**Background**

We are a service company that runs small wire-harness cells in customers' workshops and builds its own equipment. Our people now crimp both ends of each lead on bench presses and push the terminals into the housings by hand. We need an enclosed, floor-standing machine that cuts and strips wire, crimps a terminal on each end, inserts both ends into housings and delivers the finished harness. We will build 60 a year.

**Goals**

- Leads of 400 to 700 mm, AWG 28 to 22, insulation 1 to 1.8 mm, in eight colours without rethreading.
- 500 leads an hour.
- The first housing has 15 ways at 2.5 mm, measures 38 x 8 x 5 mm and arrives loose. Other terminals and housings follow by changing tooling only.
- Press force of 15 kN at 1 mm above the bottom of the stroke.
- Harnesses arrive outside the enclosure, straight, 550 to 700 mm above the floor, for a seated worker.

**Constraints**

- Crimp tooling: side-feed applicators, 135.8 mm shut height, 30 mm stroke. Terminals come on reels 430 mm across and 27 mm wide.
- Floor space at most 1.8 m wide and 2.5 m deep, height at most 2.5 m, ready to run with doors shut, supply cable aside.
- Mass at most 1,200 kg. The machine must roll over a flat workshop floor without a forklift.
- Supply: 220 V single phase, 4 kW, and dry air at 0.6 MPa.
- People work beside it. Guard openings by light or by wall, with distances to ISO 13855. An emergency stop must remove drive torque.
- Indoor workshop, one or two shifts.
- Build cost aim: 45,000 euros each, parts and assembly.

The designer's answer:

**What the harness asks of the machine**

1. **Load cases.** 500 leads an hour leave 7.2 s per lead. The heavy load is the crimp, 15 kN at each end. Almost everything else handles a wire of a few grams, so speed and position size those axes. The cost aim asks for few kinds of mechanism, repeated.

**Holding both ends of a 400 to 700 mm lead**

2. **Two rows of stations face each other, and the left row slides.** Each row carries its end forward from the cutter through a press to a housing nest.
   - A hairpin with both ends in one row needs no sliding row, but a 700 mm lead would hang 350 mm and the wire runs only 170 mm above the decks.
   - Two fixed rows 400 mm apart save an axis, but a 700 mm lead bows up to √(350² − 200²) = 287 mm and swings during transfer.
   - With 440 mm of travel the machine makes leads of 340 to 780 mm, held straight.

3. **The sliding row moves as one piece.** Its press, nest and bowl feeder ride together, so the housing rail always meets its nest. The row weighs about 185 kg (estimate).
   - A 750 W servo on a 20 mm screw of lead 10 pushes 2π × 0.9 × 2.39 / 0.010 = 1,350 N. Accelerating at 1 m/s² takes 185 N plus drag.
   - At 0.25 m/s the screw turns at 1,500 rpm, about half its critical speed.
   - Two 20 mm rails stand on milled beds, shimmed level because the welded table is not flat.

**Crimping with 15 kN**

4. **A servo crank press stands on each row.** With a 15 mm throw and a 55 mm link, 15 kN at 1 mm above the bottom needs 91 N m before friction.
   - A 750 W servo peaks at 7.2 N m. Through 20:1 it gives 0.94 × 20 × 7.2 = 135 N m. A 10:1 reducer would give 68 N m and stall.
   - The crank's end angle trims crimp height.

5. **The press frame is a ductile iron C.** It closes the force in itself, so the deck carries only weight. Its throat section has two 16 mm flanges and a 28 mm web. With the load 100 mm from the section's middle, it sees about 25 MPa.
   - 120 frames a year justify a pattern.
   - The front needle bearing takes 22 kN against a static rating of 98 kN. The link's bushes see 15,000 / (20 × 16) = 47 MPa.

**Moving a light wire quickly**

6. **One ball screw slide is repeated ten times, and a smaller one four times.** This serves the cost aim: the brackets, carriages, bearings and couplings recur. Only the fixed bearing pair locates each screw lengthwise; the tail bearing slides in its seat as things warm.

| Axis | Available, rated | Needed |
|---|---|---|
| Transfer, insertion, unloader, draw (400 W, lead 20) | 359 N | 50 N for 5 kg at 10 m/s² |
| Strip, push (150 W, lead 10) | 271 N | stripping and insertion force, to be tested |
| Housing index (1 N m stepper, lead 5) | 1,131 N | friction |
| Wire selector (400 W, lead 5) | 1,436 N | friction |
| Cutter (400 W, lead 5, two nuts) | 718 N a side | about 65 N to shear AWG 22 copper |
| Gripper (1.1 N m in all, 17 mm arms) | 32 N with two moving jaws, 65 N with one | wire grip, to be tested |
| Wire feed (2.39 N m on a 40 mm pulley) | 120 N | limited by belt grip |
| Conveyor (9 N m on a 50 mm roller) | 360 N | 80 N for a 200 N load at friction 0.4 |

7. **A gripper draws the wire across the gap.** A fixed guide would not suit every row position. The draw runs at 0.75 m/s. At 1 m/s its screw would turn at 3,000 rpm, over the 2,600 rpm allowed for a 10 mm root and a 755 mm span.

8. **A right and left hand screw closes both blade holders.** The blades meet on the wire's axis, so it is not pushed aside. The cutting blade is through before the strip blades touch.

9. **Eight wires wait side by side at 8 mm pitch.** A slide brings the chosen one over the feed belt. A separate measuring wheel checks for slip.

**Putting leads 2.5 mm apart into a housing**

10. **The insertion gripper has one fixed blade.** Two swinging jaws would strike the last lead. The blade is 0.9 mm thick. It fits freely between wires up to 2.5 − 0.9 = 1.6 mm across; at 1.8 mm their insulation must give by 0.2 mm.

11. **Bowl feeders stand outside the front.** They can be filled while the machine runs. A groove for the housing's rib lets only one attitude through. Nests, housing rails and bowls are change parts.

**Room, guarding and delivery**

12. **The terminal reels stand on the roof.** Beside the cabinet they would obstruct the doors and use floor width. On the roof they reach 2,105 mm.

13. **The frame is welded steel tube with bent sheet skins.** At 60 a year, tube and laser-cut sheet need no dedicated tooling. A 12 mm table and 20 mm decks carry the stations. Four 500 kg castors take the machine when its feet are raised.

14. **Clear shields and light curtains close the front above the table.** One fixed pane cannot follow the moving row. Stopping in an estimated 32 ms gives 2,000 × 0.032 = 64 mm, so the standard's 100 mm minimum applies, provided that the curtains resolve 14 mm; each millimetre coarser adds 8 mm to the 64 mm.

15. **Harnesses slide down a chute to a wheeled belt.** The 836 mm belt takes a 700 mm lead lying across it, at 623 mm height. Slotted aluminium profile avoids another welded frame.

**Making**

- Frames: S235 tube, sawn, drilled, welded and coated. Square ends; M4 skin threads are cut in the 4 mm walls, and inserts take M5 and M6.
- Skins, doors, scrap trays: DC01 sheet, laser-cut and bent. Holes near bends are drilled afterwards.
- Panes and shields: laser-cut acrylic.
- Decks: ground plate, plasma-cut, drilled and reamed.
- Slide bases: 6061 flat bar, with one groove locating rail and brackets. Brackets and carriages: milled 6061.
- Press frames: sand-cast with 1.5° draft and 3 mm stock, then milled.
- Cranks: turned and ground 42CrMo4. Links and rams: milled 42CrMo4.
- Blades and crimpers: hardened O1, with ground working faces. Jaws: hardened O1 gauge plate.
- Nests and housing rails: milled 303 stainless steel.
- Bought: motors, reducers, guides, screws, bearings, grippers, valves, controls, screen arm and energy chains.

**Assembly and service**

1. Weld the base with its chute and coat it; fit feet, castors and electrical plate.
2. Shim the rail beds; fit length rails, saddles and screw.
3. Build each row on its deck, then lower it on to its saddles.
4. Lower the hood; hang the draw slide; fit reels, panels, doors and panes.
5. Fit shields, feeders, screen and conveyor.
6. Run the cables, with the rear panel off again. Seven energy chains carry high-flex leads and air tubes to the moving parts. Their bend radius is only 6.9 cable diameters, so ordinary cable is not allowed.

Four side doors give access. Two screws release an applicator, scrap trays lift out, and the drives stand behind the rear panel.

**Check against the brief**

- Lead length: met, 340 to 780 mm.
- Wire range and eight colours: eight lanes provided; feeding and gripping to be tested.
- 500 leads an hour: to be tested. The moves for one lead add up to about 5.5 s, and unloading adds about 1.8 s per harness. A harness of a single lead would take 7.3 s, just over the 7.2 s allowed; larger ones stay below it. Feeding of the next lead must start as soon as the unloader lets go; the last 1.0 s of unloading then overlaps, which leaves 7.3 − 1.0 = 6.3 s.
- Housing insertion: to be tested; with 1.8 mm insulation the blade has 0.2 mm too little room. It must be ground to 0.6 mm, on the side toward the last lead, to pass the gap of 2.5 − 1.8 = 0.7 mm. The jaw's 65 N on a 2 mm arm then bends the 6 mm wide blade with 65 × 2 / (6 × 0.6² / 6) = 361 MPa, which hardened O1 bears.
- Tooling change: applicators, bowls, housing rails and nests are replaceable; to be tested with a second set.
- Applicator interface: met, 135.8 and 30 mm.
- Terminal reels: met, the roof spindles carry reels of 430 x 27 mm.
- Press force: met by peak torque, 135 N m against 91 N m plus about 25 N m of friction in the link's bushes. The reducer's permitted torque must be checked against these 116 N m before it is ordered.
- Delivery: height met, 623 mm; whether harnesses land straight is to be tested.
- Size: open. The machine takes 1.62 x 2.20 x 2.23 m over motor, handles, conveyor and signal tower, but the eight wire reels have no place yet. A rack for them has to be worked out within the space allowed, and adds to the mass.
- Mass: estimated at 950 kg without the wire reels and their rack; to be weighed with them. Rolling: to be tested.
- Supply: designed for 220 V; that 4 kW is enough isn't shown. The sixteen servos are rated at 6.8 kW together, so the cycle's highest draw has to be worked out, and moves staggered if it is over 4 kW. Current and air use to be tested.
- Guarding: missed. The delivery opening is about 90 mm high above the chute, and an arm can reach the stations through it; it needs a tunnel or another curtain. The stopping time is to be measured. The unloader's home and the front of the insertion travel lie nearer than 100 mm to the beams. The unloader must wait 80 mm further back, and homing needs a held button. The length axis, which moves a feeder outside the hood, already has one: a push button under the screen enables its drive through the jog relay.
- Emergency stop: torque removal provided; to be tested.
- One or two shifts: open. Two shifts of 8 h mean 500 × 16 = 8,000 crimps a day on each press; the life of its bearings and bushes, and of screws, guides and chains, has to be worked out.
- Cost: not costed; parts and assembly have to be priced against the 45,000 euros. The repeated slides, tube frame, sheet skins and profile conveyor serve it.
- Further weak spot: the thin bearing retainers bend at about 440 N on the length axis and 530 N on the long slides. In a jam the length, index and selector drives exceed that at rated torque, and the fast slides at peak torque. They need torque limits, which lengthen the stop, or thicker plates.

The model still lacks the changes named in this list; they must be made before release.

design.py (build123d, millimetres) builds the pieces and their assembly, and ends with product, the parts list, where each made piece names the folder of its shop programs. Its other words: bodies: what moves as one, the first standing still; joins: how the copies of a body hold; joints: a tree, each at 0 in the pose drawn; stops: copies that meet at the end of a range; loops: pins that close a linkage; couples: gears, screws, belts and cables; followers: pushed along until they touch; springs: their two ends; cables: drawn only; order: each copy with the way it comes from, and how far; show: about six seconds of the product at work; carries: the load of its use; yearly: how many are made in a year; spec: the ratings, loads, sizes and flows of such a product; drives: what moves each axis; tools: tool points with their payload; tolerances: datums, sizes and fits that matter, by piece. Part 1 of 8:

FILE: design.py
"""Double-end wire crimping and housing insertion machine.

Wire enters at the right rear and runs along X. Two rows of stations face each other: each carries its end of
the lead forward from the cutter through a press to a housing nest. The left row slides along X to suit the
length of the lead. Finished leads fall down a chute onto the belt conveyor.
"""
import math
from collections import defaultdict
from contextlib import contextmanager
from functools import cache
from types import SimpleNamespace as Sizes

from build123d import *


def pair(offset, middle=0):
    return middle - offset, middle + offset


# ---- Fasteners: ISO 4762, 7380, 4032, 4035; clearance holes to ISO 273
PITCH = {2: 0.4, 3: 0.5, 4: 0.7, 5: 0.8, 6: 1.0, 8: 1.25, 10: 1.5, 12: 1.75, 16: 2.0}
CLEAR = {3: 3.4, 4: 4.5, 5: 5.5, 6: 6.6, 8: 9.0, 10: 11.0, 12: 13.5}
CAP_HEAD = {3: 5.5, 4: 7.0, 5: 8.5, 6: 10.0, 8: 13.0, 10: 16.0, 12: 18.0}
COUNTERBORE = {3: 6.5, 4: 8.0, 5: 10.0, 6: 11.0, 8: 15.0, 10: 18.0}
HEX_KEY = {3: 2.5, 4: 3.0, 5: 4.0, 6: 5.0, 8: 6.0, 10: 8.0, 12: 10.0}
BUTTON_HEAD = {3: (5.7, 1.65), 4: (7.6, 2.2), 5: (9.5, 2.75), 6: (10.5, 3.3)}
NUT = {6: (10, 5.2), 16: (24, 14.8)}
THIN_NUT = {5: (8, 2.7), 6: (10, 3), 8: (13, 4), 12: (18, 6)}
TOOTHED = (6.4, 11, 1.4)  # DIN 6798 A, as squeezed
RIVET_NUT, WELD_SLEEVE, CLINCH_NUT = (7, 11), (9, 10), (5.4, 8, 2)  # M5, M6 and M4 threads for thin walls
LEAD_IN, PRESS_FIT, SLIP_FIT, BEARING_FIT = 0.5, 0.03, 0.03, 0.008  # ball bearings sit on k5; the conveyor's in N7, and the ball screws' in H7

UP, DOWN, RIGHT, LEFT, BACK, FRONT = (0, 0, 1), (0, 0, -1), (1, 0, 0), (-1, 0, 0), (0, 1, 0), (0, -1, 0)
BOTH = (-1, 1)
CUT = Mode.SUBTRACT

# ---- Motors: standard servo flanges; holes is half the side of the bolt square
FLANGE_40 = Sizes(side=40, pilot=30, holes=16.25, bolt=4, lug=5, shaft=8, reach=25, screw=12)
FLANGE_60 = Sizes(side=60, pilot=50, holes=24.75, bolt=5, lug=7, shaft=14, reach=30, screw=16)
FLANGE_80 = Sizes(side=80, pilot=70, holes=31.8, bolt=6, lug=8, shaft=19, reach=35, screw=20)
FLANGE_STEPPER = Sizes(side=60, pilot=36, holes=25, bolt=4, lug=7, shaft=10, reach=24, screw=16)  # NEMA 24
PILOT_HEIGHT, ROTOR_DEPTH, SOCKET = 3, 40, (16, 11, 24)
MOTOR_LENGTH = {"Servo 150 W": 85, "Servo 400 W": 100, "Stepper": 80, "Cutter servo": 130, "Servo 750 W": 120, "Press servo": 155}
MOTOR_KEY = (6, 2.5, 25)  # DIN 6885 on a 19 mm shaft: width, height over the shaft, length

# ---- Profile rails and blocks, to the catalogue sizes of MGW12C, EGW15CA and HGH20CA; holes are half the spacing
RAIL_12 = Sizes(wide=24, high=8.5, pitch=40, bolt=4, floor=4, screw=12, long=46, across=40, top=14, under=3.5, holes=(7.5, 14), tap=3, tap_depth=4.5)
RAIL_15 = Sizes(wide=15, high=12.5, pitch=60, bolt=4, floor=7.2, screw=16, long=57, across=52, top=24, under=4.5, holes=(13, 20.5), tap=5, tap_depth=10)
RAIL_20 = Sizes(wide=20, high=17.5, pitch=60, bolt=5, floor=9, screw=20, long=77, across=44, top=30, under=4.5, holes=(18, 16), tap=5, tap_depth=8)

# ---- Ball screw slides, each along its X axis with x = 0 at the carriage's place nearest the motor
SHORT = Sizes(name="Short", drive="Short", rail=RAIL_12, flange=FLANGE_40, reach=FLANGE_40.reach, width=44, base=10, key=1, axis=36, top=48, carriage=(26, 38), gap=30, bracket=55, end=10,
              screw=8, nut=(18, 22), nut_flange=(31, 23, 5), nut_holes=8.8, nut_bolt=(3, 10), bearing=(6, 17, 12), tail=(6, 15, 5), fine=0.75,
              stub=5, coupling=(20, 24), foot=(3, 25, 17), retainer=(2, 3, 8, 13), sensor=(5, 0.5, 8, 22), buffer=6, circlip=(5.7, 0.7, 1.3))
LONG = Sizes(name="Long", drive="Long", rail=RAIL_15, flange=FLANGE_60, reach=FLANGE_60.reach, width=64, base=10, key=1, axis=50, top=67, carriage=(44, 56), gap=40, bracket=70, end=14,
             screw=12, nut=(24, 35), nut_flange=(40, 30, 10), nut_holes=11.3, nut_bolt=(4, 16), bearing=(8, 22, 14), tail=(8, 22, 7), fine=1,
             stub=6, coupling=(28, 32), foot=(5, 40, 24), retainer=(3, 4, 10, 17), sensor=(5, 0.5, 14, 26), buffer=10, circlip=(7.6, 0.8, 1.5))
STEPPED = Sizes(**{**vars(LONG), "drive": "Index", "flange": FLANGE_STEPPER})
HEAVY = Sizes(name="Length", drive="Length", flange=FLANGE_80, reach=FLANGE_80.reach, width=90, base=0, key=0, axis=95, gap=50, bracket=80, end=20,
              screw=20, nut=(36, 42), nut_flange=(58, 44, 10), nut_holes=16.6, nut_bolt=(6, 20), bearing=(12, 28, 16), tail=(12, 28, 8), fine=1,
              stub=10, coupling=(40, 42), foot=(8, 40, 34), retainer=(3, 5, 12, 21), sensor=(5, 0.5, 18, 64), buffer=16, circlip=(11.5, 1, 1.8))
TAIL_END = 2  # of the screw past its tail bearing, with a DIN 471 groove
COLLAR, FOOT_THREAD = 3, 1.6  # the fixed bearing's spacer; thread length of the bracket screws, in diameters
BEARING_SHIM = 0.2  # DIN 988, behind a fixed bearing's outer rings and drawn as one with them; picked at assembly so that the retainer nips them
# name: size, travel, lead, stations of the fixing screws; the wire selector is an index slide with a servo
SLIDES = {"Transfer": (LONG, 600, 20, (100, 350, 628)), "Insertion": (LONG, 500, 20, (90, 460)), "Unloader": (LONG, 400, 20, (-8, 362)),
          "Index": (LONG, 100, 5, (-28, 128)), "Cutter": (LONG, 104, 5, (-25, 125)),
          "Draw": (LONG, 720, 20, (102, 552)), "Strip": (SHORT, 50, 10, ())}
BALL_NUTS, RAILS = {20: "Transfer", 5: "Index", 10: "Strip"}, {"Cutter": "Index"}  # by lead; a slide that takes another's rail
FIXING = (5, 25)  # screw size, and half the spacing across the base
SENSOR_LENGTH, SENSOR_SUNK = 26, 0.5  # a sensor's nose lies under the face that it looks out of, where nothing can strike it
STRIP_MOUNT, STRIP_ASIDE, STRIP_EAR = 50, 22, 42  # where a short slide sits on the carriage below it, and how far its base reaches to that side
STRIP_SENSOR = (8, 32, 25)  # stands in a short slide's base, and sees the edge of the gripper plate pass over it
CARRIAGE_LIP, CARRIAGE_DOWEL = 2, (3, 10, 6)  # a lip holds a long carriage square on its block; a dowel's size, length, and depth in the carriage
GROOVE_ROOM, LIP_ROOM, DOWEL_ROOM = 0.15, 0.2, 0.1  # over the widths of a rail, a block and a dowel that slides
BLADE_SET = 1  # a blade holder's dowels slide this far along the wire, to set the opposed blades by a feeler

# ---- Cabinet
WIDTH, DEPTH, ROOF, SKIRT, TABLE_TOP, TABLE, SKIN = 1440, 1200, 1800, 130, 850, 12, 2
FRAME_X, FRAME_FRONT, FRAME_REAR = WIDTH / 2 - SKIN, SKIN, DEPTH - SKIN
TUBE, TUBE_WALL = 60, 4  # base frame
INNER_X, TABLE_UNDER = FRAME_X - TUBE, TABLE_TOP - TABLE
RAIL_LEVELS = SKIRT + TUBE / 2, TABLE_UNDER - TUBE / 2
TRIM, SKIN_RETURN = 50, 30
SKIN_TOP = TABLE_TOP - TRIM
LOW_SCREWS, HIGH_SCREWS, TRIM_SCREWS = 170, 790, 822
FRONT_SCREW_X = {LOW_SCREWS: (-648, -312, 312, 648), HIGH_SCREWS: (-648, 648), TRIM_SCREWS: (-648, -480, 480, 648)}
SIDE_SCREW_Y = {LOW_SCREWS: (400, 800), HIGH_SCREWS: (100, 1100), TRIM_SCREWS: (250, 950)}
SLOT, SLOT_Z, SLOT_RADIUS = 990, (525, 725), 25
CABLE_HOLE, LEAD_HOLE, AIR_HOLE = (590, 240, 42), 12, 26
VENT, VENT_PITCH, VENT_HOLE, FAN, FAN_HOLES = (340, 420), 12, 8, (120, 38), 52.5
ISOLATOR = (503, 675)
SURROUND = [(600, TABLE_TOP), (DEPTH - 4, TABLE_TOP), (DEPTH - 4, SKIRT), (877, SKIRT)]
RECESS = [(790, 750, 10), (1125, 750, 10), (1105, 260, 10), (985, 260, 10)]
SERVICE_PLATE_Y, REGULATOR, MAINS_INLET = (740, 1130), (960, 690), (1050, 330)
FRAME_EARTH, PANEL_EARTH, HOOD_EARTH = (1050, 230), (570, 675), (1070, 960)  # each on a spot that is masked from the coat
FOOT, CASTOR, FOOT_PLATE = (103, 83), (210, 168), (240, 12)  # from the frame's corner
FOOT_PAD, FOOT_STUD = (125, 16), 16
DROP_X, DROP_Y = (-330, 495), (130, 295)  # opening over the chute
CHUTE_LIP, CHUTE_TOP, CHUTE_WIDE, APRON_Y, APRON_LEAD = (4, 636), (300, 830), 1010, 45, (475, 550)
CHUTE_GUIDE = ((500, 300), (400, 10), (500, 130, 827), 700)  # its foot's ends on the chute, its top corner, and its front corner's height
SCRAP_TRAYS = {"Carrier tray": ((820, 210, 40), (90, 575)), "Slug tray": ((110, 130, 40), (455, 945))}  # size and place on the table
CABLE_COLLAR = (72, 88, 15)  # bore, rim and height; it keeps scrap out of the cabinet
TABLE_CABLE_HOLES, TABLE_CABLE_HOLE = {"left": (-130, 1010), "right": (560, 1010), "hood": (-600, 1040)}, 80
UPRIGHT_X, PANEL_Y, PANEL_SCREW_Z = 570, 800, (225, 745)  # the electrical plate

# ---- Hood
POST, HOOD_WALL, BAR = (60, 40), 3, 30
HOOD_TOP, SILL_TOP = ROOF - SKIN, TABLE_TOP + POST[1]
HOOD_UNDER, HOOD_Y = HOOD_TOP - POST[1], (FRAME_FRONT + POST[1], FRAME_REAR - POST[1])
PANE, PANE_BOTTOM, PANE_THICK = 1364, 1295, 5
PANE_SCREW_X, POST_SCREW_X, PANE_SCREW_Z = (-555, -185, 0, 185, 555), 668, (1310, 1548, 1784)
SECOND_SCREWS = ((165, 585), 5)  # a little nearer the edge: to the right along the top, and to the left along the bottom
REAR_WINDOW, REAR_SCREW_Z = (1160, (1230, 1720)), 900
TRANSOM_TOP, MID_POST_Y = 1258, (602, 632)
SILLS = {"Left sill": (HOOD_Y, (150, 600, 1050)), "Right sill": ((HOOD_Y[0], MID_POST_Y[1]), (150, 520)), "Sill stub": ((1040, HOOD_Y[1]), (1085,))}
DOOR_WIDE, DOOR_DEEP, DOOR_GAP, DOOR_PIVOT, DOOR_SWING = 553, 20, 3, 10, 113
DOOR_TOP, STILES, DOOR_RAILS, DOOR_PANE_LAP = HOOD_UNDER - 2.2, (40, 46), 42, 10
DOOR_BOTTOM = {"tall": SILL_TOP + 2, "short": TRANSOM_TOP + 2}
PIVOT_X, PIVOT_Y = WIDTH / 2 - DOOR_PIVOT, (HOOD_Y[0] + DOOR_GAP + DOOR_PIVOT, HOOD_Y[1] - DOOR_GAP - DOOR_PIVOT)
HANDLE, HANDLE_Z, HANDLE_INSET = (120, 38, 10), 1508, 22
CATCH_Y, ACTUATOR = pair(70, DEPTH / 2), (40, 14, 13)
DOOR_PULL, SIDE_PULL = ((330, 535), (950, 1040)), ((680, 815), (925, 1020))
WIRE_ENTRY, STRAIGHTENER_Y, STRAIGHTENER_Z, KNOT_SENSOR = (120, (1186, 1230)), 920, (1172, 1232), (870, 1111)
TOWER, ARM_BASE, ARM_BOLTS, ARM_BORE = (-615, 80), (575, 230), 44, 30
REELS, REEL, REEL_Z, REEL_POST = [(550, 665), (95, 950)], (430, 27), 1890, 55  # the outer face of each; the post stands this far right of it
ROOF_DOUBLER = 8

# ---- Lead length axis
CRIMP_X, LENGTH_RANGE, LENGTH_SCREW_LEAD = {"left": -190, "right": 460}, (-100, 340), 10
DECK_TOP, DECK, DECK_U, DECK_LONG = 1020, 20, (-100, 225), 1190  # u runs outward from a row's crimp line
SADDLE_Y, SADDLE, SADDLE_U, SADDLE_WALL = (40, 1150), 80, (-100, 190), 6
RUNNER_U, DECK_SCREW_U, TRAY_SCREW_U, TRAY_SCREW_Z = (-58, 148), (-10, 100), (-59, 165), (918, 946)
LENGTH_Y, LENGTH_FACE, HEAVY_NUT_BLOCK, NUT_BLOCK_U = 900, 745, (60, 64), 0
LENGTH_LEAD = (LENGTH_Y + 70, TABLE_TOP + 70)  # where the motor's cable passes the wall
LENGTH_START = LENGTH_FACE - HEAVY.bracket - HEAVY.gap
LENGTH_AT = LENGTH_START - CRIMP_X["left"] + NUT_BLOCK_U
LENGTH_TRAVEL = LENGTH_AT - LENGTH_RANGE[0]
LENGTH_RAIL = tuple(CRIMP_X["left"] - u + move + way * (RAIL_20.long / 2 + 25) for u, move, way in zip(RUNNER_U[::-1], LENGTH_RANGE, BOTH))
RAIL_BED, BED_BOLTS, SADDLE_FACED, NUT_SHIM = (54, 21, 3), (7, 19), 0.5, 2  # width, height and shoulder; pairs of bolts and half their spacing
LENGTH_RAIL_Z = TABLE_TOP + RAIL_BED[1]
LENGTH_STOP, LENGTH_STOP_SIZE = LENGTH_AT - LENGTH_RANGE[1] - HEAVY.gap, (40, 30, 80)  # its face; its foot's length and height, and its wall's height

# ---- Feeder brackets and bowls; a bracket's X runs outward from the bowl's axis
BOWL_U, BOWL_Y, MOUNT_TOP = 160, -185, 920
TRAY, TRAY_OUT, TRAY_Z, TRAY_PLATE = 380, 360, (880, 960), 10
MOUNT, MOUNT_SCREWS = (340, 320, 12), (150, 140)
MOUNT_SPACER = MOUNT_TOP - MOUNT[2] - TRAY_Z[0] - TRAY_PLATE
TRAY_EAR, CHEEK_SCREW_Y, MOUNT_SLOT, MOUNT_PLAY = 235, (-285, -155, -25), ((-107, -19), (-148, -134)), 6  # the bowl slides along X to meet its rail
TRAY_CABLE_HOLE = (-20, -25)
CAGE_X, CAGE_Z, CAGE_POST = (-125, 190), (720, 735), 15
CONTROLLER, CONTROLLER_Y = (100, 210, 66), -215
DRIVE_FOOT, DRIVE_FOOT_RADIUS = (40, 25), 100
DRIVE_BASE, DRIVE_COVER, DRIVE_Z = 260, 245, (25, 65, 80, 195, 198, 208)  # base, its shoulder and top, cover top, top plate
DRIVE_FLATS, DRIVE_NOTCH, DRIVE_EARTH_Z = 248, (50, 116, 14), 46  # a notch by each foot: its width, its distance from the axis, and its height
COVER_SEAM, COVER_LEAD, COVER_SCREWS_AT, COVER_POSTS_AT = 310, 225, (45, 135, 180, 270, 315), (135, 315)  # headings on the right drive; the left stands a quarter turn on
COVER_POST, COVER_SCREW_Z = (8, 12, 104), (73, 174)
LEAF, LEAF_HOLES, LEAF_LEAN, LEAF_RADIUS, LUG = (30, 110, 2), 45, 15, 88, (34, 32, 12)
DRIVE_TAP_DEPTH = 22  # of the holes for the leaves' screws and the earth bolt
MAGNET, MAGNET_GAP, MAGNET_LEAD, ARMATURE = (70, 56), 1, 115, 12
BOWL, BOWL_HIGH, RIM, RIM_OFFSET, RIM_Z, OUTER_TRACK_TOP = 264, 68, 326, 16, (248, 280), 262
WALL_NOTCH, RIM_NOTCH = (222.5, 95), (182, 56)  # heading and width of the gaps that the outlet leaves by; headings are the right bowl's
TRACK_WIDE, TRACK_ARCS, TRACK_ARC, TRACK_TILT, TRACK_BANK, TRACK_RISE, TRACK_TOP = 16, 6, 72, 4.3, 3, 9.85, 267.2
WIRE_Z, HOUSING_U = 170, 14  # over the deck; middle of a housing
# Tooled for one housing: 15 ways at 2.5 mm, with a polarising rib along the underside of the face that the wires enter
HOUSING, HOUSING_RIB, HOUSING_PLAY, HOUSING_HEADROOM = (8, 5, 38), 1.5, 0.4, 0.5
HOUSING_FLOOR, RIB_GROOVE = WIRE_Z - HOUSING[1] / 2, HOUSING_RIB + 0.3
OUTLET_Y, TONGUE = 20, 80  # the middle of the outlet's bend, and its end
OUTLET_RADIUS, OUTLET_FLOOR = BOWL_U - HOUSING_U + (HOUSING[0] + HOUSING_PLAY) / 2, DECK_TOP + HOUSING_FLOOR + 0.5 - MOUNT_TOP
OUTLET_TOP = OUTLET_FLOOR + HOUSING[1] + HOUSING_HEADROOM
OUTLET_WALLS, OUTLET_WAY, OUTLET_GROOVE, OUTLET_LEDGE = (15, 10), 9.6, 3.2, 7  # measured from the face that the housings run along
LEDGE_AT, WIPER_AT, CHANNEL_AT, JET_AT = 16, (12, 30), 44, 5  # degrees into the bend

# ---- Screen, arm, tower and reels
CASE, CASE_AT = (435, 410, 88), (455, -200, 1532)  # the middle of its face
BEZEL, BEZEL_Y, GLASS, GLASS_Y, DISPLAY = (411, 348, 7), 18, (394, 304), 27, (346, 259)
PC_BODY, PC_SCREWS = (380, 316, 45), (198, 120)
PC_KEYS, PC_FLAP, PC_KEY_Y = (50, 17, 5), (144, 186), -159  # the first key, their pitch and number
BUTTON_Y, BUTTON_X, STOP_X, USB_X, USB = -184, (-170, -101, 165), -39, 75, (16, 7, 16)
CASE_LIP, CASE_SCREW_X, CASE_HANDLE_Z = 18, 150, -45
STRAP, STRAP_SCREWS = (136, 5), 45
NECK_PLATE = (160, (7, 70), 5)  # spreads the arm's load in the case
SHELF, SHELF_AT = (490, 200, 20), (445, -250, 1215)
KEYBOARD, MOUSE = (360, 130, 26), (60, 105, 36)
ELBOW, ARM_HUB, ARM_Z, ARM_TUBE, NECK = (490, -155), 88, (1848, 1938), (50, (1862, 1928)), (60, 1765, 46)
TOWER_Z, TOWER_D = (1950, 2095, 2228), (25, 54, 50)
REEL_SPINDLE, REEL_POST_SIZE, REEL_COLLAR = (16, 165), (20, 48, 115), (90, 4, 32, 18)
REEL_OVERHANG, REEL_BRAKE = 28, (2.5, 0.5)  # the roof's slot lets a reel slide off this free end; the felt's thickness and squeeze

# ---- Conveyor: 30 mm slotted aluminium profile, 8 mm slots
PROFILE, SLOT_LIP, SLOT_ROOM, SLOT_DEEP, PROFILE_CORE = 30, 2.2, 16.4, 9, 5
CONVEYOR_X, ROLLER_Y, ROLLER_Z, ROLLER, BELT = 440, (-965, -10), 596, (50, 3), (836, 2)
CONVEYOR_IN, CONVEYOR_OUT = pair(PROFILE / 2, CONVEYOR_X)
LEG_Y, LEG_BOTTOM, CORNER_PLATE = (-905, -345), 85, (95, 5)
SMALL_CASTOR, CASTOR_INSET = (50, 20, LEG_BOTTOM - CORNER_PLATE[1], 18, 8, 8), 32
END_BLOCK, END_TONGUE, END_SCREWS = 30, (150, 12), (85, 130)  # from the roller's axis
TAKE_UP, TENSION_BLOCK, TENSION_GAP = 10, (16, 14), 10  # the rails end short of the tail blocks, which jack screws push out to stretch and track the belt
ROLLER_BEARING, ROLLER_PLUG = (12, 28, 8), 25
BED_SCREW_Y = (-740, -490, -240)
GUSSET, GUSSET_SCREW = (28, 26, 4), 18
GEARMOTOR_AT, GEARMOTOR, GEARMOTOR_HOLES = (-795, 496), (90, 60, 250), 36.8
MOTOR_PLATE_X, MOTOR_PLATE = CONVEYOR_OUT + END_TONGUE[1], 10
PULLEY, PULLEY_X, GUARD = (40, 12), MOTOR_PLATE_X + MOTOR_PLATE + 8, (33, 30, 3)
GUARD_SCREWS, GUARD_SUNK = (0.4, 0.6), 8  # parts of the way from the roller to the motor
SPEED_BOX, SPEED_BOX_AT = (60, 110, 35), (-690, 520)
BUNDLE_AT, BUNDLE_LONG = (110, -315), 340  # finished leads on the belt

# ---- Press and applicator, with the ram up; the origin lies on the deck under the crimp, and X runs outward
BED, SHUT_HEIGHT, THROW = 120, 135.8, 15  # mini-applicator standard: 135.8 shut, 30 stroke
RAM_FACE, RAM, WRIST, LINK = BED + SHUT_HEIGHT + 2 * THROW, (30, 60, 75), 55, 55
CRANK_Z = RAM_FACE + WRIST + LINK - THROW
FRAME_WIDE, FRAME_FACE, FRAME_PAD, FRAME_BACK, THROAT, HEAD_Z, SHOULDER = 100, -15, 105, 135, 66, (292, 438), 322
BED_REACH, STOCK, DRAFT, WEB = 50, 3, 1.5, 28
FRAME_POCKET = [(12, 30, 10), (119, 30, 10), (119, 280, 20), (72, 340, 12), (28, 340, 10), (28, 308, 10), (82, 308, 24), (82, 88, 20), (12, 88, 10)]
CRANK_DISC, CRANK_JOURNAL, CRANK_STUB, CRANK_PIN, WRIST_PIN = (65, 25), 35, (20, 45), (20, 50), (20, 28)
CRANK_FIT = 0.05  # of the front bearing and the pin, which also ends just short of the cover that keeps it in
CRANK_RACES = CRANK_DISC[0] - 0.04, CRANK_JOURNAL - 0.03  # ground to f6: the bearings close as they are pressed in, and the pin swells the disc
# At the press's 15 kN the crank's disc bears 22 kN in an NK 65/25 (static rating 98 kN), and its tail 7 kN in an NK 35/20 (45 kN);
# the link's bronze bushes bear 47 MPa
FRONT_NEEDLES, MAIN_NEEDLES, LINK_BUSH, LINK_THICK = (65, 78, 25), (35, 45, 20), (20, 28, 16), 16
BUSH_PLAY = 0.06  # the link's bushes are honed after they are pressed in, to run on m6 pins
NEEDLE_X, CRANK_ROOM, KEY = (16, 78), (46, 41), (6, 32, 3.5)  # both seats are bored from the front; the room between the bearings, and behind them
COVER_SCREWS, COVER_THICK, PRESS_BOLTS, PRESS_DOWELS = ((40, 303), (40, 328), (22, 430)), 8, ((5, 115), 34), ((30, 0), (90, 0))
REDUCER, REDUCER_HOLES, REDUCER_PILOT, REDUCER_MOTOR, REDUCER_RATIO = (90, 122), 36, 60, (82, 76), 20
NIPPLE_Z, NIPPLE_X = 318, 60  # one greases the ram, the other the room between the crank's bearings
TEE, TEE_NECK = (24, 8), (12, 6)  # the applicator's shank
TOOL_BASE, TOOL_X, TOOL_HEAD, TOOL_CLAMPS = (90, 18), (-14, 22, 48), (60, 205, 245), (32, 38)
SLIDER, SLIDER_X, SLIDER_BOTTOM, GIB_SCREWS = 32, (-8, 12), 180 + 2 * THROW, (23, (213, 237))
# Tooled for one terminal: a side-feed open-barrel contact for 2.5 mm housings, AWG 28 to 22, insulation 1 to 1.8 mm; it crimps with about 4 kN
TERMINAL = Sizes(pitch=7.1, wide=1.9, stock=0.2, wings=2.4, carrier=(-5, -2.6))
CRIMPS = {"Conductor": (1.5, 0.7, 0.05), "Insulation": (1.9, 1.9, 0.2)}  # width, height, and the step by which the dial lowers it
PUNCH, PUNCH_HOLE, ANVIL_TOP, DIE_PLAY, CRADLE = (16, 2, 215 + 2 * THROW), 203 + 2 * THROW, WIRE_Z - 3, 0.06, (10, 0.05)
PUNCH_TIP, DIAL = ANVIL_TOP - 3 + 2 * THROW, 12
ANVIL_X, ANVIL_FOOT, GUIDE_TOP = (0.05 - PUNCH[1], 8), 28, ANVIL_TOP + 1.5
SHEAR, SHEAR_Z, SHEAR_SLOT, SHEAR_PLAY = (7, 10), (142, ANVIL_TOP + 1.8), (3.6, 0.2, 0.6), 0.03  # the carrier's slot: depth, and height under and over the anvil
SHEAR_PUSH, SHEAR_TRAVEL, SHEAR_PIN_Z, SHEAR_SPRING, SHEAR_HOLDER_TOP = 1.6, 2.4, 159, (3.4, 4.6, 16), 164
STRIPPER = (3, 16, ANVIL_TOP + 4.5, 6)  # its nose, width, underside and thickness
LEVER_Y, LEVER_Z, LEVER_ARMS, LEVER_X, FEED_THROW, CAM_SCREW_Z = 47, 215, (30, 35), (4, 8), 8, 250.5 + 2 * THROW
CAM_ROLLER, CAM_THICK, CAM_SET = (8, 5, -7.4), 4, 2  # the roller's size and inner face; the cam slides along its slots to centre the terminal
FINGER_REACH = LEVER_Y - 3 * TERMINAL.pitch - TERMINAL.wide / 2  # it pushes the third terminal from the anvil
GUIDE_Y, GUIDE_WIDE, STRIP, DRAG_Y, DRAG_SPRING, DRAG_Z = (18, 110), 28, 10.2, 90, (3.6, 5, 10), (3.5, 6.5)
SCRAP_TUBE, SCRAP_MOUTH, SCRAP_BEND, SCRAP_END = (10, 1), (-3.8, -16), (20, 50), -60  # the straight before its bend, and the bend's radius
SCRAP_AT, SCRAP_FLANGE = (SCRAP_MOUTH[0], SCRAP_MOUTH[1] - sum(SCRAP_BEND)), (20, 44, 3)
STRIP_ROLLER, STRIP_ROLLER_AT, STRIP_POST = (70, 94, 24), (170, 205), (13, 30, 12)  # root, flanges, width; y and z; the post's face, width and thickness

# ---- The rows' stations: u outward from the crimp line, y of the cabinet, z over the deck
FEED_Y, PRESS_Y, NEST_Y, GALLOWS_Y = 950, 660, 200, (150, 520)
CARRIER_U, UNLOADER_U, INDEX_U, SELECTOR_U, CUTTER_U = -68, -140, 66, 190, 13
SELECTOR_AHEAD = 25
STAGGER = 24  # of a long carriage from its gripper
INSERTION_AT = 160  # where the insertion grippers wait, along their slides
GRIPPER_ASIDE = STAGGER + STRIP_ASIDE  # of a short slide from its gripper: at the shortest leads its motor passes the other row's gripper
START_Y = {"Transfer": FEED_Y + STAGGER, "Insertion": 610, "Unloader": 512, "Index": NEST_Y + 50, "Selector": FEED_Y + 50 - SELECTOR_AHEAD}
GRIPPER, GRIPPER_HEAD, GRIPPER_SCREWS, FINGER_PIVOT, FINGER_X = (32, 44, 19), ((-8, 4), 24, 36), 12, (6, 30), (4.1, 8)
FINGER_HUB, JAW_ARM, JAW_THICK, JAW_SCREWS, JAW_SWING = 11.6, 17, 5, (0, 7), 90
SERRATION = (0.8, 1.8, 0.6)  # width, spacing and depth of the two slots that leave three teeth on a jaw's face
FIXED_JAW, FIXED_JAW_NOSE, FIXED_JAW_SCREWS = (8.5, 6, 5), (0.6, 1.5, 1.2), (12, 18.5)  # x, thickness, foot; its face and back from the wire, and its reach past it
GRIP_HEIGHT, GRIPPER_PLATE, GRIPPER_REACH = FINGER_PIVOT[1] + JAW_ARM, 8, {"Transfer": 35, "Insertion": 61}
GANTRY_Z = WIRE_Z + GRIP_HEIGHT + GRIPPER_PLATE + SHORT.top + LONG.top
GALLOWS_U, GALLOWS_ARM, GALLOWS_THICK, CAMERA_SCREWS = (110, 160), 50, 12, 12
BRACE_Z, BRACE_SCREWS, BRACE_THICK, TIE_U, TIE_THICK = (60, 320), 15, 8, (-60, 115), 6  # they close the two gallows to a box, against the carriage's thrust
UNLOADER_Z = GANTRY_Z + 28  # the right push slide passes under its motor
DROP_BLOCK, DROP_AHEAD, DROP_ARM, DROP_SEAT = UNLOADER_Z - LONG.top - WIRE_Z - GRIP_HEIGHT, 54, 20, 9
DRAW_U, DRAW_Z, HANGER_PAD = -38, DECK_TOP + UNLOADER_Z, (70, 12)  # where the draw gripper takes the wire's tip; its slide hangs from the roof
DRAW_X = CRIMP_X["right"] + DRAW_U - DROP_AHEAD - SLIDES["Draw"][1]
ROOF_BEAM_X = [DRAW_X + x for x in SLIDES["Draw"][3]]
NEST_U, NEST_Z, NEST_SCREWS, NEST_FLOOR = (10, 36), (156, 178), (27, 14), HOUSING_FLOOR - 0.1
NEST_PLAY, NEST_WALL, NEST_STOP, CLAMP_U, CLAMP_PLATE, CLAMP_HIGH = 0.3, 3.5, LONG.carriage[0] / 2 - 6, 16, 10, 24
SHOE_U, SHOE_THICK, SHOE_LIP, SHOE_LIFT, SHOE_PIN_Y = (8.7, 21.8), 4, (1.2, 0.8), 1.2, pair(11)  # lifted, it lets the housing out but no upturned one in
SHOE_Z = NEST_FLOOR + HOUSING[1] + SHOE_LIFT
CLAMP_STROKE, GATE_STROKE, GATE_PAD, RAIL_COVER = round(SHOE_Z - NEST_FLOOR - NEST_WALL, 1), 5, (3, 6, 4.5), 15
RAIL_X, RAIL_GROOVE, RAIL_FLARE, RAIL_TOP = (-7, 13), 2.6, (20, 0.5, 1.8), HOUSING_FLOOR + HOUSING[1] + HOUSING_HEADROOM  # the flare's length and sides
HOUSING_RAIL_Y, VIBRATOR_Y, VIBRATOR_POSTS, VIBRATOR_Z = (BOWL_Y + TONGUE + 1, NEST_Y - 50 - 23), 50, 36, 90
CUTTER_OPEN, CUTTER_STROKE, CUTTER_REACH, CUTTER_POST = 52, 20, 25, (25, 300)
BLADE, BLADE_PITCH, BLADE_BEVEL, HOLDER_ARM = (12, 2), 10, 35, (12.02, 20)
BLADE_POSITION = 0.04  # the zone that the dowel holes of blades and holders lie in
CUT_ROOT, STRIP_ROOT = -1.5, 0.2  # the wire is cut through before the strip blades touch it
FEED_U, FEED_MOTOR_Z, FEED_PULLEY, FEED_BELT, IDLER_SPREAD, FEED_CHEEK = 109, 62, 40, (3, 8), 25, (90, 155, 12, 10)
IDLER_Z, MEASURING_WHEEL, PINCH_LIFT = WIRE_Z - 1 - FEED_BELT[0] - FEED_PULLEY / 2, 50, 10
PINCH_U, WHEEL_Z = FEED_U - IDLER_SPREAD, WIRE_Z - 1 + PINCH_LIFT + MEASURING_WHEEL / 2
PINCH_ARM_Y, PINCH_PLATE_Z, PINCH_CYLINDER, ENCODER = (790, 830), 240, (30, 64, 50), (38, 35, 14)
SELECTOR_FRAME_U, SELECTOR_WIDE, SELECTOR_Z, WIRES, WIRE_PITCH, GUIDE_TUBE = (48, 212), 130, (156, 174), 8, 8, (2, 3, 30)
COMB_U, DRAG_SLEEVE = (162, 174), (1.6, 3, 10)  # foam, as the wire widens it from 0.8; it holds a waiting wire harder than the straightener does
STRAIGHTENER, STRAIGHTENER_ROLLS, STRAIGHTENER_ROLL = (92, 64, 12), ((24, -9.5), (49, 8), (74, -9.5)), (20, 4.9, 5)  # size, width and pitch
SLUG_HOLE = (60, 70)  # the stripped slugs fall through the deck
ROLL_SPACER = 3.9
DECK_NOTCH = (25, (110, 300))  # a finished lead falls through it with both housings
VALVES_AT, VALVES, DECK_CABLE_HOLES = (190, 380), (50, 120, 60), {"front": (130, 450), "middle": (130, 755), "rear": (35, 1088)}

# ---- Energy chains: width and height inside and outside, and a lane for each lead. From the fixed end's screws, the moving end's lie at "at"
AXIS_CHAIN = Sizes(inside=(25, 10), outside=(32, 14), pitch=20, links=31, radius=48, at=280, lanes=(-8, -1, 4, 9), end=24, bolt=3, holes=5, pad=6.5, grams_a_link=3.2)
ROW_CHAIN = Sizes(inside=(80, 17), outside=(91, 22), pitch=30, links=18, radius=55, at=0, lanes=[7.8 * (k - 4.5) for k in range(10)], end=30, bolt=4, holes=28, pad=0, grams_a_link=14)
ROW_CHAIN_INSERTS, ROW_CHAIN_FLOOR = (5, 14), 6  # thread and half the spacing; the floor of an end bracket
CHAIN_SHEET, CHAIN_RIM, CHAIN_MOUTH = 3, 3, 48  # of arms and trays; a shelf's width past its chain; the leads run straight so far before an end
LENGTH_CHAIN_U, LENGTH_CHAIN_Y, TRANSFER_CHAIN_U, INSERTION_CHAIN_U = 60, TABLE_CABLE_HOLES["left"][1], -124, {"left": -83, "right": -128}
CHAIN_TRAY, CHAIN_TRAY_ENDS, CHAIN_TRAY_NOTCH = 430, 200, 60  # length; from its middle to a chain's screws; the gap in its flange, for a hanger
CHAIN_TRAY_FLANGE, CHAIN_TRAY_SCREWS, CHAIN_TRAY_WEB_SCREWS = -72, (-82, (60, 150)), (9, 18)  # u of the flange's edge; its screws; the web's, over the floor
INSERTION_ARM, INSERTION_ARM_END, ARM_SCREWS = 44, 12, 17  # width; the chain's end lies so far behind its middle; half the spacing of its foot's screws
ARM_U = {"left": (-104.5, -124), "right": (-201.5, -182)}  # its upright, which passes the tips of the gallows, and its foot's screws
DROP_CHAIN_ARM, DROP_CHAIN_AT, DROP_CHAIN_JOG = (40, 14), 14, 20  # width, and half its screws' spacing; ahead of the carriage; its step out round the slide
TIE_TONGUE_Y, STRIP_CHAIN_SEAT = (85, 700), 4.5  # how far the ties reach under their chains; a short slide's base under the chain's screws

# ---- Front guard: a clear shield before each row, and light curtains over the rest of the opening
CURTAIN, CURTAIN_Z, CURTAIN_SCREW_Z, CURTAIN_LEAD_Z = (25, 12), (870, 1290), (1000, 1260), 940  # depth along the beams, and width
CURTAIN_U = SADDLE_U[0] - 1 - CURTAIN[0] / 2, SADDLE_U[1] + 1 + CURTAIN[0] / 2
CURTAIN_X = GUSSET_SCREW - INNER_X  # of the receiver on the left post
SHIELD, SHIELD_BOTTOM, SHIELD_SCREW_Z, SHIELD_HOLE, SHIELD_GAP = 8, 965, (980, 1010), 6, 3  # the gap is round the vibrating rail
SHIELD_SLOT, SHIELD_LEADS_Z, JET_HOSE = (26, 12), 25, (185, 130)  # where the feeder's leads and the air jet's hose pass, over the deck

# ---- Electrical plate, as seen from the rear: X to the machine's left, Y up from the floor
PLATE, PLATE_Z, DRIVE_ROW, DRIVE_PITCH, MODULE_ROW = (1200, 4), (205, 765), 650, 62, 380
DRIVE_GROUPS = (("lead length", "wire selector", "cutter", "unloader"), ("wire feed", "wire draw", "right transfer", "right strip"),
                ("right press", "right insertion", "right push", "left push"), ("left press", "left transfer", "left strip", "left insertion"))  # each on a breaker
SERVO_AXES, BIG_DRIVES = [axis for group in DRIVE_GROUPS for axis in group], [group[0] for group in DRIVE_GROUPS]
BOXES = {"Drive 400 W": (40, 150, 150), "Drive 750 W": (50, 150, 150), "Stepper drive": (34, 118, 76), "Mains filter": (60, 100, 55),
         "Earth terminal": (24, 56, 48), "Breaker": (36, 82, 72), "Branch breaker": (18, 82, 72), "Contactor": (45, 78, 86),
         "Safety relay": (22.5, 100, 114), "Supply 24 V": (63, 125, 114), "Supply 48 V": (63, 125, 114), "Motion controller": (110, 95, 85)}
BOX_TAB, DIN_RAIL, DIN_RAIL_X, DIN_SCREW_X = 12, (35, 27, 7.5, 1), (-470, 245), (-450, -110, 225)  # EN 60715 top-hat rail 35 x 7.5
MODULES = {"filter": ("Mains filter", -510), "earth": ("Earth terminal", -425), "breaker": ("Breaker", -385), "contactor 1": ("Contactor", -330),
           "contactor 2": ("Contactor", -275), "relay": ("Safety relay", -230), "brake relay": ("Safety relay", -205), "jog relay": ("Safety relay", -180),
           "curtain relay": ("Safety relay", -455), "control breaker": ("Branch breaker", -150), "feeder breaker": ("Branch breaker", -130),
           **{f"{axis} breaker": ("Branch breaker", -110 + 20 * k) for k, axis in enumerate(BIG_DRIVES)},
           "24 V": ("Supply 24 V", 10), "48 V": ("Supply 48 V", 85), "controller": ("Motion controller", 185),
           "right index": ("Stepper drive", 275), "left index": ("Stepper drive", 322)}
BOARD, BOARD_X, BOARD_HOLES, STANDOFF = (150, 90, 1.6), 430, ((-70, 0, 70), 40), 10
BOARD_CHANNELS, BOARD_PITCH, BOARD_TERMINALS, BOARD_INLETS = 8, 14, (12, 37), (-40, 30)  # outputs along the top edge; supply and control along the bottom
EARTH_STUD, PLUG_AT, LOOM = (-425, 250), (100, 1290), (490, 200)


# ======== Features, used inside BuildPart ========

def span(size):
    """From and to; a single number is a width about the middle."""
    return tuple(sorted(size)) if isinstance(size, tuple) else (-size / 2, size / 2)


def facing(point, way):
    """The place at a point whose Z axis runs along a way."""
    return Plane(point, x_dir=BACK if abs(way[0]) > 0.99 else None if 0.01 < abs(way[0]) else RIGHT, z_dir=way).location


def block(x, y, z, mode=Mode.ADD, radius=0, along=Axis.Z):
    """A block between limits, with its edges along one axis rounded."""
    (x0, x1), (y0, y1), (z0, z1) = span(x), span(y), span(z)
    solid = Solid.make_box(x1 - x0, y1 - y0, z1 - z0, Plane((x0, y0, z0)))
    add(solid.fillet(radius, solid.edges().filter_by(along)) if radius else solid, mode=mode)


def rods(points, way, d, length, mode=Mode.ADD):
    """Round bosses that start at the points."""
    with Locations(*[facing(p, way) for p in points]):
        Cylinder(d / 2, length, align=(Align.CENTER, Align.CENTER, Align.MIN), mode=mode)


def holes(points, way, d, depth):
    rods(points, way, d, depth, CUT)


def seat(points, way, d, depth):
    """Bores with a lead-in chamfer."""
    holes(points, way, d, depth)
    with Locations(*[facing(p, way) for p in points]):
        Cone(d / 2 + LEAD_IN, d / 2, LEAD_IN, align=(Align.CENTER, Align.CENTER, Align.MIN), mode=CUT)


def counterbores(points, way, size, depth, sunk):
    holes(points, way, CLEAR[size], depth)
    holes(points, way, COUNTERBORE[size], sunk)


def prism(plane, corners, depth, mode=Mode.ADD):
    """An outline of (u, v) or (u, v, radius) corners on a plane, extruded along its normal."""
    face = Face(Wire.make_polygon([c[:2] for c in corners]))
    for u, v, radius in (c for c in corners if len(c) == 3):
        face = face.fillet_2d(radius, [face.vertices().sort_by_distance((u, v, 0))[0]])
    extrude(plane * face, depth, dir=plane.z_dir, mode=mode)


def folded(plane, line, t, width):
    """Sheet bent along a centre line of (u, v) points, with an inside radius of one thickness."""
    points = [Vector(p) for p in line]
    ways = [(b - a).normalized() for a, b in zip(points, points[1:])]
    sides = {1: [], -1: []}
    for point, a, b in zip(points, [ways[0], *ways], [*ways, ways[-1]]):
        mitre, turn = Vector(-(a + b).Y, (a + b).X) * (t / 2 / (1 + a.dot(b))), a.cross(b).Z
        for side, corners in sides.items():
            corner = point + mitre * side
            corners.append((corner.X, corner.Y, *([t if turn * side > 0 else 2 * t] if abs(turn) > 1e-6 else [])))
    start, end = span(width)
    prism(plane.offset(start), sides[1] + sides[-1][::-1], end - start)


def pan(wide, long, deep, t):
    """A tray with its floor on z = 0 and four flanges up, which close the corners over a square relief."""
    for plane, across, width in ((Plane.XZ, wide, long), (Plane.YZ, long, wide)):
        edge = (across - t) / 2
        folded(plane, [(-edge, deep), (-edge, t / 2), (edge, t / 2), (edge, deep)], t, width - 6 * t)
    for side in BOTH:
        block(pair(t / 2, side * (wide - t) / 2), long - 2 * t - 0.5, (2.5 * t, deep))
        block(wide - 2 * t - 0.5, pair(t / 2, side * (long - t) / 2), (2.5 * t, deep))


def tube(x, y, z, wall, along):
    """Square or oblong steel tube between limits."""
    block(x, y, z, radius=1.5 * wall, along=along)
    inside = [(a, b) if axis == along else (a + wall, b - wall) for (a, b), axis in zip(map(span, (x, y, z)), (Axis.X, Axis.Y, Axis.Z))]
    block(*inside, CUT, radius=0.5 * wall, along=along)


def turned(profile, axis=Axis.Z, mode=Mode.ADD):
    """A profile of (diameter, station) corners, revolved about the X, Y or Z axis."""
    across = Vector(BACK if axis == Axis.X else RIGHT)
    outline = Wire.make_polygon([axis.direction * s + across * d / 2 for d, s in profile])
    revolve(Face(outline), axis, mode=mode)


def stepped(*steps, axis=Axis.Z, bore=0, mode=Mode.ADD):
    """A shaft of (diameter, from, to) steps."""
    turned([(bore, steps[0][1]), *[(d, s) for d, a, b in steps for s in (a, b)], (bore, steps[-1][2])], axis, mode)


def grid(xs, ys, zs):
    """Every point of the given coordinates; each may be one number."""
    xs, ys, zs = ([v] if isinstance(v, (int, float)) else list(v) for v in (xs, ys, zs))
    return [(x, y, z) for x in xs for y in ys for z in zs]


def polar(radius, angle, z=0):
    return radius * math.cos(math.radians(angle)), radius * math.sin(math.radians(angle)), z


def shifted(points, way, distance):
    return [tuple(Vector(p) + Vector(way) * distance) for p in points]


# ======== Standard parts ========

@cache
def make_cap_screw(d, length):
    head, edge = CAP_HEAD[d], min(0.12 * d, 0.6)
    with BuildPart() as screw:
        turned([(0, -length), (d - 2 * edge, -length), (d, edge - length), (d, 0), (head, 0), (head, d), (0, d)])
        with BuildSketch(Plane.XY.offset(d)):
            RegularPolygon(HEX_KEY[d] / 2, 6, major_radius=False)
        extrude(amount=-0.55 * d, mode=CUT)
    return screw.part


@cache
def make_button_screw(d, length):
    (head, high), edge = BUTTON_HEAD[d], min(0.12 * d, 0.6)
    with BuildPart() as screw:
        turned([(0, -length), (d - 2 * edge, -length), (d, edge - length), (d, 0), (head, 0), (head, 0.2 * high), (0.8 * head, 0.65 * high), (0.5 * head, high), (0, high)])
        with BuildSketch(Plane.XY.offset(high)):
            RegularPolygon(0.3 * d, 6, major_radius=False)
        extrude(amount=-0.6 * high, mode=CUT)
    return screw.part


def make_nut(d, sizes=NUT):
    flats, high = sizes[d]
    with BuildPart() as nut:
        with BuildSketch():
            RegularPolygon(flats / 2, 6, major_radius=False)
            Circle(d / 2, mode=CUT)
        extrude(amount=high)
    return nut.part


def make_ring(bore, outside, length):
    """Washers, spacers, needle bearings and springs."""
    with BuildPart() as ring:
        stepped((outside, 0, length), bore=bore)
    return ring.part


def make_shoulder_screw(d, shoulder, thread, length):
    """Socket head. The shoulder seats at z = 0."""
    with BuildPart() as screw:
        stepped((thread, -length, 0), (d, 0, shoulder), (1.6 * d, shoulder, shoulder + 0.7 * d))
        with BuildSketch(Plane.XY.offset(shoulder + 0.7 * d)):
            RegularPolygon(d / 4, 6, major_radius=False)
        extrude(amount=-0.4 * d, mode=CUT)
    return screw.part


def make_set_screw(d, length):
    with BuildPart() as screw:
        turned([(0, -length), (0.75 * d, -length), (d, 0.125 * d - length), (d, 0), (0, 0)])
        with BuildSketch():
            RegularPolygon(d / 4, 6, major_radius=False)
        extrude(amount=-0.4 * d, mode=CUT)
    return screw.part


def make_shaft(d, start, end):
    with BuildPart() as shaft:
        stepped((d, start, end))
    return shaft.part

def make_pin(d, length):
    with BuildPart() as pin:
        turned([(0, 0), (d - 2 * LEAD_IN, 0), (d, LEAD_IN), (d, length - LEAD_IN), (d - 2 * LEAD_IN, length), (0, length)])
    return pin.part


def make_inner_ring(bearing, collar=0):
    bore, outside, width = bearing
    return make_ring(bore, bore + 0.32 * (outside - bore), width + collar)


def make_outer_ring(bearing, shim=0):
    bore, outside, width = bearing
    return make_ring(bore + 0.32 * (outside - bore) + 0.1, outside, width + shim)


# ======== Motors and ball screw slides ========

def motor_holes(flange, z=0):
    return grid(pair(flange.holes), pair(flange.holes), z)


def make_motor_stator(flange, length):
    """The flange face lies at z = 0 and the shaft points up."""
    side, waist = flange.side, 2 * flange.holes - CAP_HEAD[flange.bolt] - 1
    with BuildPart() as motor:
        block(side, side, (-flange.lug, 0), radius=3)
        block(side, waist, (-length, 0))
        block(waist, side, (-length, 0))
        block(SOCKET[0], (0, side / 2 + SOCKET[1]), (4 - length, SOCKET[2] - length), radius=2)
        rods([(0, 0, 0)], UP, flange.pilot - 0.04, PILOT_HEIGHT)
        holes(motor_holes(flange), DOWN, CLEAR[flange.bolt], flange.lug)
        holes([(0, 0, PILOT_HEIGHT)], DOWN, flange.shaft + 0.1, PILOT_HEIGHT + 10)
        holes([(0, 0, -10)], DOWN, side / 2 + 0.6, ROTOR_DEPTH + 0.1)
    return motor.part


def make_motor_rotor(flange, keyed=False):
    wide, high, long = MOTOR_KEY
    with BuildPart() as rotor:
        stepped((flange.side / 2, -10 - ROTOR_DEPTH, -10.05), (flange.shaft, -10.05, flange.reach))
        if keyed:
            block(wide, (0, flange.shaft / 2 + high), (flange.reach - 2 - long, flange.reach - 2), radius=wide / 2 - 0.01, along=Axis.Y)
    return rotor.part


def rail_holes(rail, start, end):
    count = int((end - start - 16) // rail.pitch) + 1
    return [(start + end) / 2 + (k - (count - 1) / 2) * rail.pitch for k in range(count)]


def make_rail(rail, start, end):
    with BuildPart() as bar:
        block((start, end), rail.wide, (0, rail.high))
        for side in BOTH:
            block((start, end), pair(1, side * rail.wide / 2), (rail.high - 4, rail.high - 2), CUT)
        counterbores(grid(rail_holes(rail, start, end), 0, rail.high), DOWN, rail.bolt, rail.high, rail.high - rail.floor)
    return bar.part


def block_holes(rail, z, x=0):
    return grid(pair(rail.holes[0], x), pair(rail.holes[1]), z)


def make_rail_block(rail):
    with BuildPart() as runner:
        block(rail.long, rail.across, (rail.under, rail.top))
        block(rail.long, rail.wide + 0.06, (0, rail.high + 0.03), CUT)
        for side in BOTH:
            block(rail.long, pair(0.95, side * rail.wide / 2), (rail.high - 3.97, rail.high - 2.03))
        holes(block_holes(rail, rail.top), DOWN, rail.tap, rail.tap_depth)
    return runner.part


def rail_ends(s, travel):
    return 2 - s.gap, travel + s.gap - 2


def bracket_feet(s, z):
    return grid(-s.gap - s.bearing[2] - 10, pair(s.foot[2]), z)


def end_feet(s, travel, z):
    return grid(travel + s.gap + s.end / 2, pair(s.foot[2]), z)


def foot_seat(s):
    """Height of the heads of the bracket screws."""
    return s.base + s.foot[1] - min(round(FOOT_THREAD * s.foot[0]), 11)


def make_slide_base(s, travel, stations):
    """The rail and the tenons of both brackets are pushed against the same wall of one groove, which lines them up."""
    ends, top = (-s.gap - s.bracket, travel + s.gap + s.end), s.base + s.key
    with BuildPart() as base:
        block(ends, s.width if stations else (-s.width / 2, STRIP_EAR), (0, top))
        block(ends, s.rail.wide + GROOVE_ROOM, (s.base, top), CUT)
        holes(grid(rail_holes(s.rail, *rail_ends(s, travel)), 0, s.base), DOWN, s.rail.bolt, s.base)
        holes(bracket_feet(s, top) + end_feet(s, travel, top), DOWN, s.foot[0], top)
        counterbores(grid(stations, pair(FIXING[1]), top) if stations else strip_fixings(top), DOWN, FIXING[0], top, FIXING[0] + 0.5 + s.key)
        if not stations:
            holes([(*STRIP_SENSOR[:2], top)], DOWN, s.sensor[0], top)
            counterbores(strip_chain_screws(top), DOWN, AXIS_CHAIN.bolt, top, top - STRIP_CHAIN_SEAT)
            holes([p for row in ARM_U for p in strip_arm_screws(row, top)], DOWN, 4, top)
    return base.part


def strip_fixings(z):
    return grid(pair(RAIL_15.holes[1], STRIP_MOUNT), pair(RAIL_15.holes[0], STRIP_ASIDE), z)


def strip_chain_screws(z):
    return grid(pair(AXIS_CHAIN.holes, TRANSFER_CHAIN_U - CARRIER_U + STRIP_MOUNT), STRIP_SENSOR[1], z)


def strip_arm_screws(row, z):
    return grid(ARM_U[row][1] - CARRIER_U + STRIP_MOUNT, pair(ARM_SCREWS), z)


def retainer_holes(s, x):
    return grid(x, pair(s.retainer[3]), s.axis)


def bracket_body(s, x, top):
    block(x, s.width, (s.base + s.key, top))
    if s.key:
        block(x, s.rail.wide, (s.base + 0.1, top))


def coupling_ends(s):
    end = screw_stations(s)[2] - 1
    return end - s.coupling[1], end


def coupling_cover_screws(z):
    return grid(-HEAVY.gap - HEAVY.bracket / 2, pair(20), z)


def make_motor_bracket(s):
    """Pilot for the motor at one end, the fixed bearing at the other, and a window over both clamp screws of the coupling."""
    inner, outer, top = -s.gap, -s.gap - s.bracket, s.axis + s.width / 2
    _, outside, wide = s.bearing
    room, (first, last) = s.coupling[0] + 4, coupling_ends(s)
    with BuildPart() as bracket:
        bracket_body(s, (outer, inner), top)
        holes([(inner, 0, s.axis)], LEFT, outside - 3, s.bracket)
        seat([(inner, 0, s.axis)], LEFT, outside, wide + BEARING_SHIM)
        holes([(outer, 0, s.axis)], RIGHT, room, s.bracket - wide - COLLAR)
        seat([(outer, 0, s.axis)], RIGHT, s.flange.pilot, PILOT_HEIGHT + 0.5)
        block((first - 2, last + 2), room / 2 + 2, (s.axis + room / 4, top), CUT, radius=room / 4)
        holes(grid(outer, pair(s.flange.holes), pair(s.flange.holes, s.axis)), RIGHT, s.flange.bolt, 3 * s.flange.bolt)
        holes(retainer_holes(s, inner), LEFT, s.retainer[1], s.retainer[2] + 1)
        counterbores(bracket_feet(s, top), DOWN, s.foot[0], top - s.base, top - foot_seat(s))
        if s is HEAVY:
            holes(coupling_cover_screws(top), DOWN, 4, 10)
        if s is LONG:
            block((inner - 6, inner), s.width, (s.top - 1, top), CUT)  # a short slide on the carriage reaches over this step
    return bracket.part


def make_coupling_cover():
    """Shuts the window of the length drive, which reaches out through the wall."""
    with BuildPart() as cover:
        block((-HEAVY.gap - HEAVY.bracket, coupling_ends(HEAVY)[1] + 6), 52, (0, SKIN), radius=3)
        holes(coupling_cover_screws(0), UP, CLEAR[4], SKIN)
    return cover.part


def make_end_bracket(s):
    """Takes the home sensor, and the tail bearing, whose outer ring slides in its seat as screw and base warm; its inner face lies at x = 0."""
    top = s.axis + s.tail[1] / 2 + 4
    with BuildPart() as bracket:
        bracket_body(s, (0, s.end), top)
        seat([(s.end, 0, s.axis)], LEFT, s.tail[1], s.end)
        if s is not SHORT:
            holes([(s.end, -s.sensor[2], s.sensor[3])], LEFT, s.sensor[0], s.end)
        counterbores(grid(s.end / 2, pair(s.foot[2]), top), DOWN, s.foot[0], top - s.base, top - foot_seat(s))
    return bracket.part


def make_retainer(s):
    thick, bolt, _, spacing = s.retainer
    with BuildPart() as plate:
        block(2 * spacing + 3 * bolt, s.bearing[1] + 4, (0, thick), radius=3)
        holes([(0, 0, 0)], UP, s.bearing[1] - 4, thick)
        holes(grid(pair(spacing), 0, 0), UP, CLEAR[bolt], thick)
    return plate.part


def nut_holes(s, x, z=0):
    return [(x, side * s.nut_holes, z + side * s.nut_holes) for side in BOTH]


def carriage_dowels(z):
    return grid(0, pair(RAIL_15.holes[1]), z)


def make_carriage(s):
    """Houses the ball nut; the screws of what it carries pass through it into the rail block."""
    (long, wide), floor = s.carriage, s.base + s.rail.top
    with BuildPart() as carriage:
        block(long, wide, (floor, s.top))
        seat([(long / 2, 0, s.axis)], LEFT, s.nut[0], long)
        holes(nut_holes(s, long / 2, s.axis), LEFT, s.nut_bolt[0], s.nut_bolt[1] - s.nut_flange[2] + 4)
        holes(block_holes(s.rail, s.top), DOWN, CLEAR[s.rail.tap], s.top - floor)
        if s is LONG:
            for side in BOTH:
                block(long, (side * (s.rail.across + LIP_ROOM) / 2, side * wide / 2), (floor - CARRIAGE_LIP, floor))
            with BuildSketch(Plane.XY.offset(s.top)), Locations(*carriage_dowels(0)):
                SlotCenterToCenter(BLADE_SET, CARRIAGE_DOWEL[0] + DOWEL_ROOM, rotation=90)
            extrude(amount=-CARRIAGE_DOWEL[2] - 1, mode=CUT)
    return carriage.part


def make_ball_nut(s):
    """The flange's seat lies at x = 0."""
    (body, long), (flange, flats, thick) = s.nut, s.nut_flange
    with BuildPart() as nut:
        stepped((body - 0.04, -long, 0), (flange, 0, thick), axis=Axis.X, bore=s.screw + 0.06)
        block(200, 200, flats, Mode.INTERSECT)
        holes(nut_holes(s, 0), RIGHT, CLEAR[s.nut_bolt[0]], thick)
    return nut.part


def screw_stations(s):
    """Along the drive end: the bearing's shoulder, the lock nut's seat, the end of the thread, the tip."""
    nut = -s.gap - s.bearing[2] - COLLAR
    return -s.gap, nut, nut - THIN_NUT[s.bearing[0]][1] - 2, -s.gap - s.bracket + s.reach + 1


def tail_seat(s, travel):
    """Where the tail bearing starts and ends."""
    end = travel + s.gap + s.end - TAIL_END
    return end - s.tail[2], end
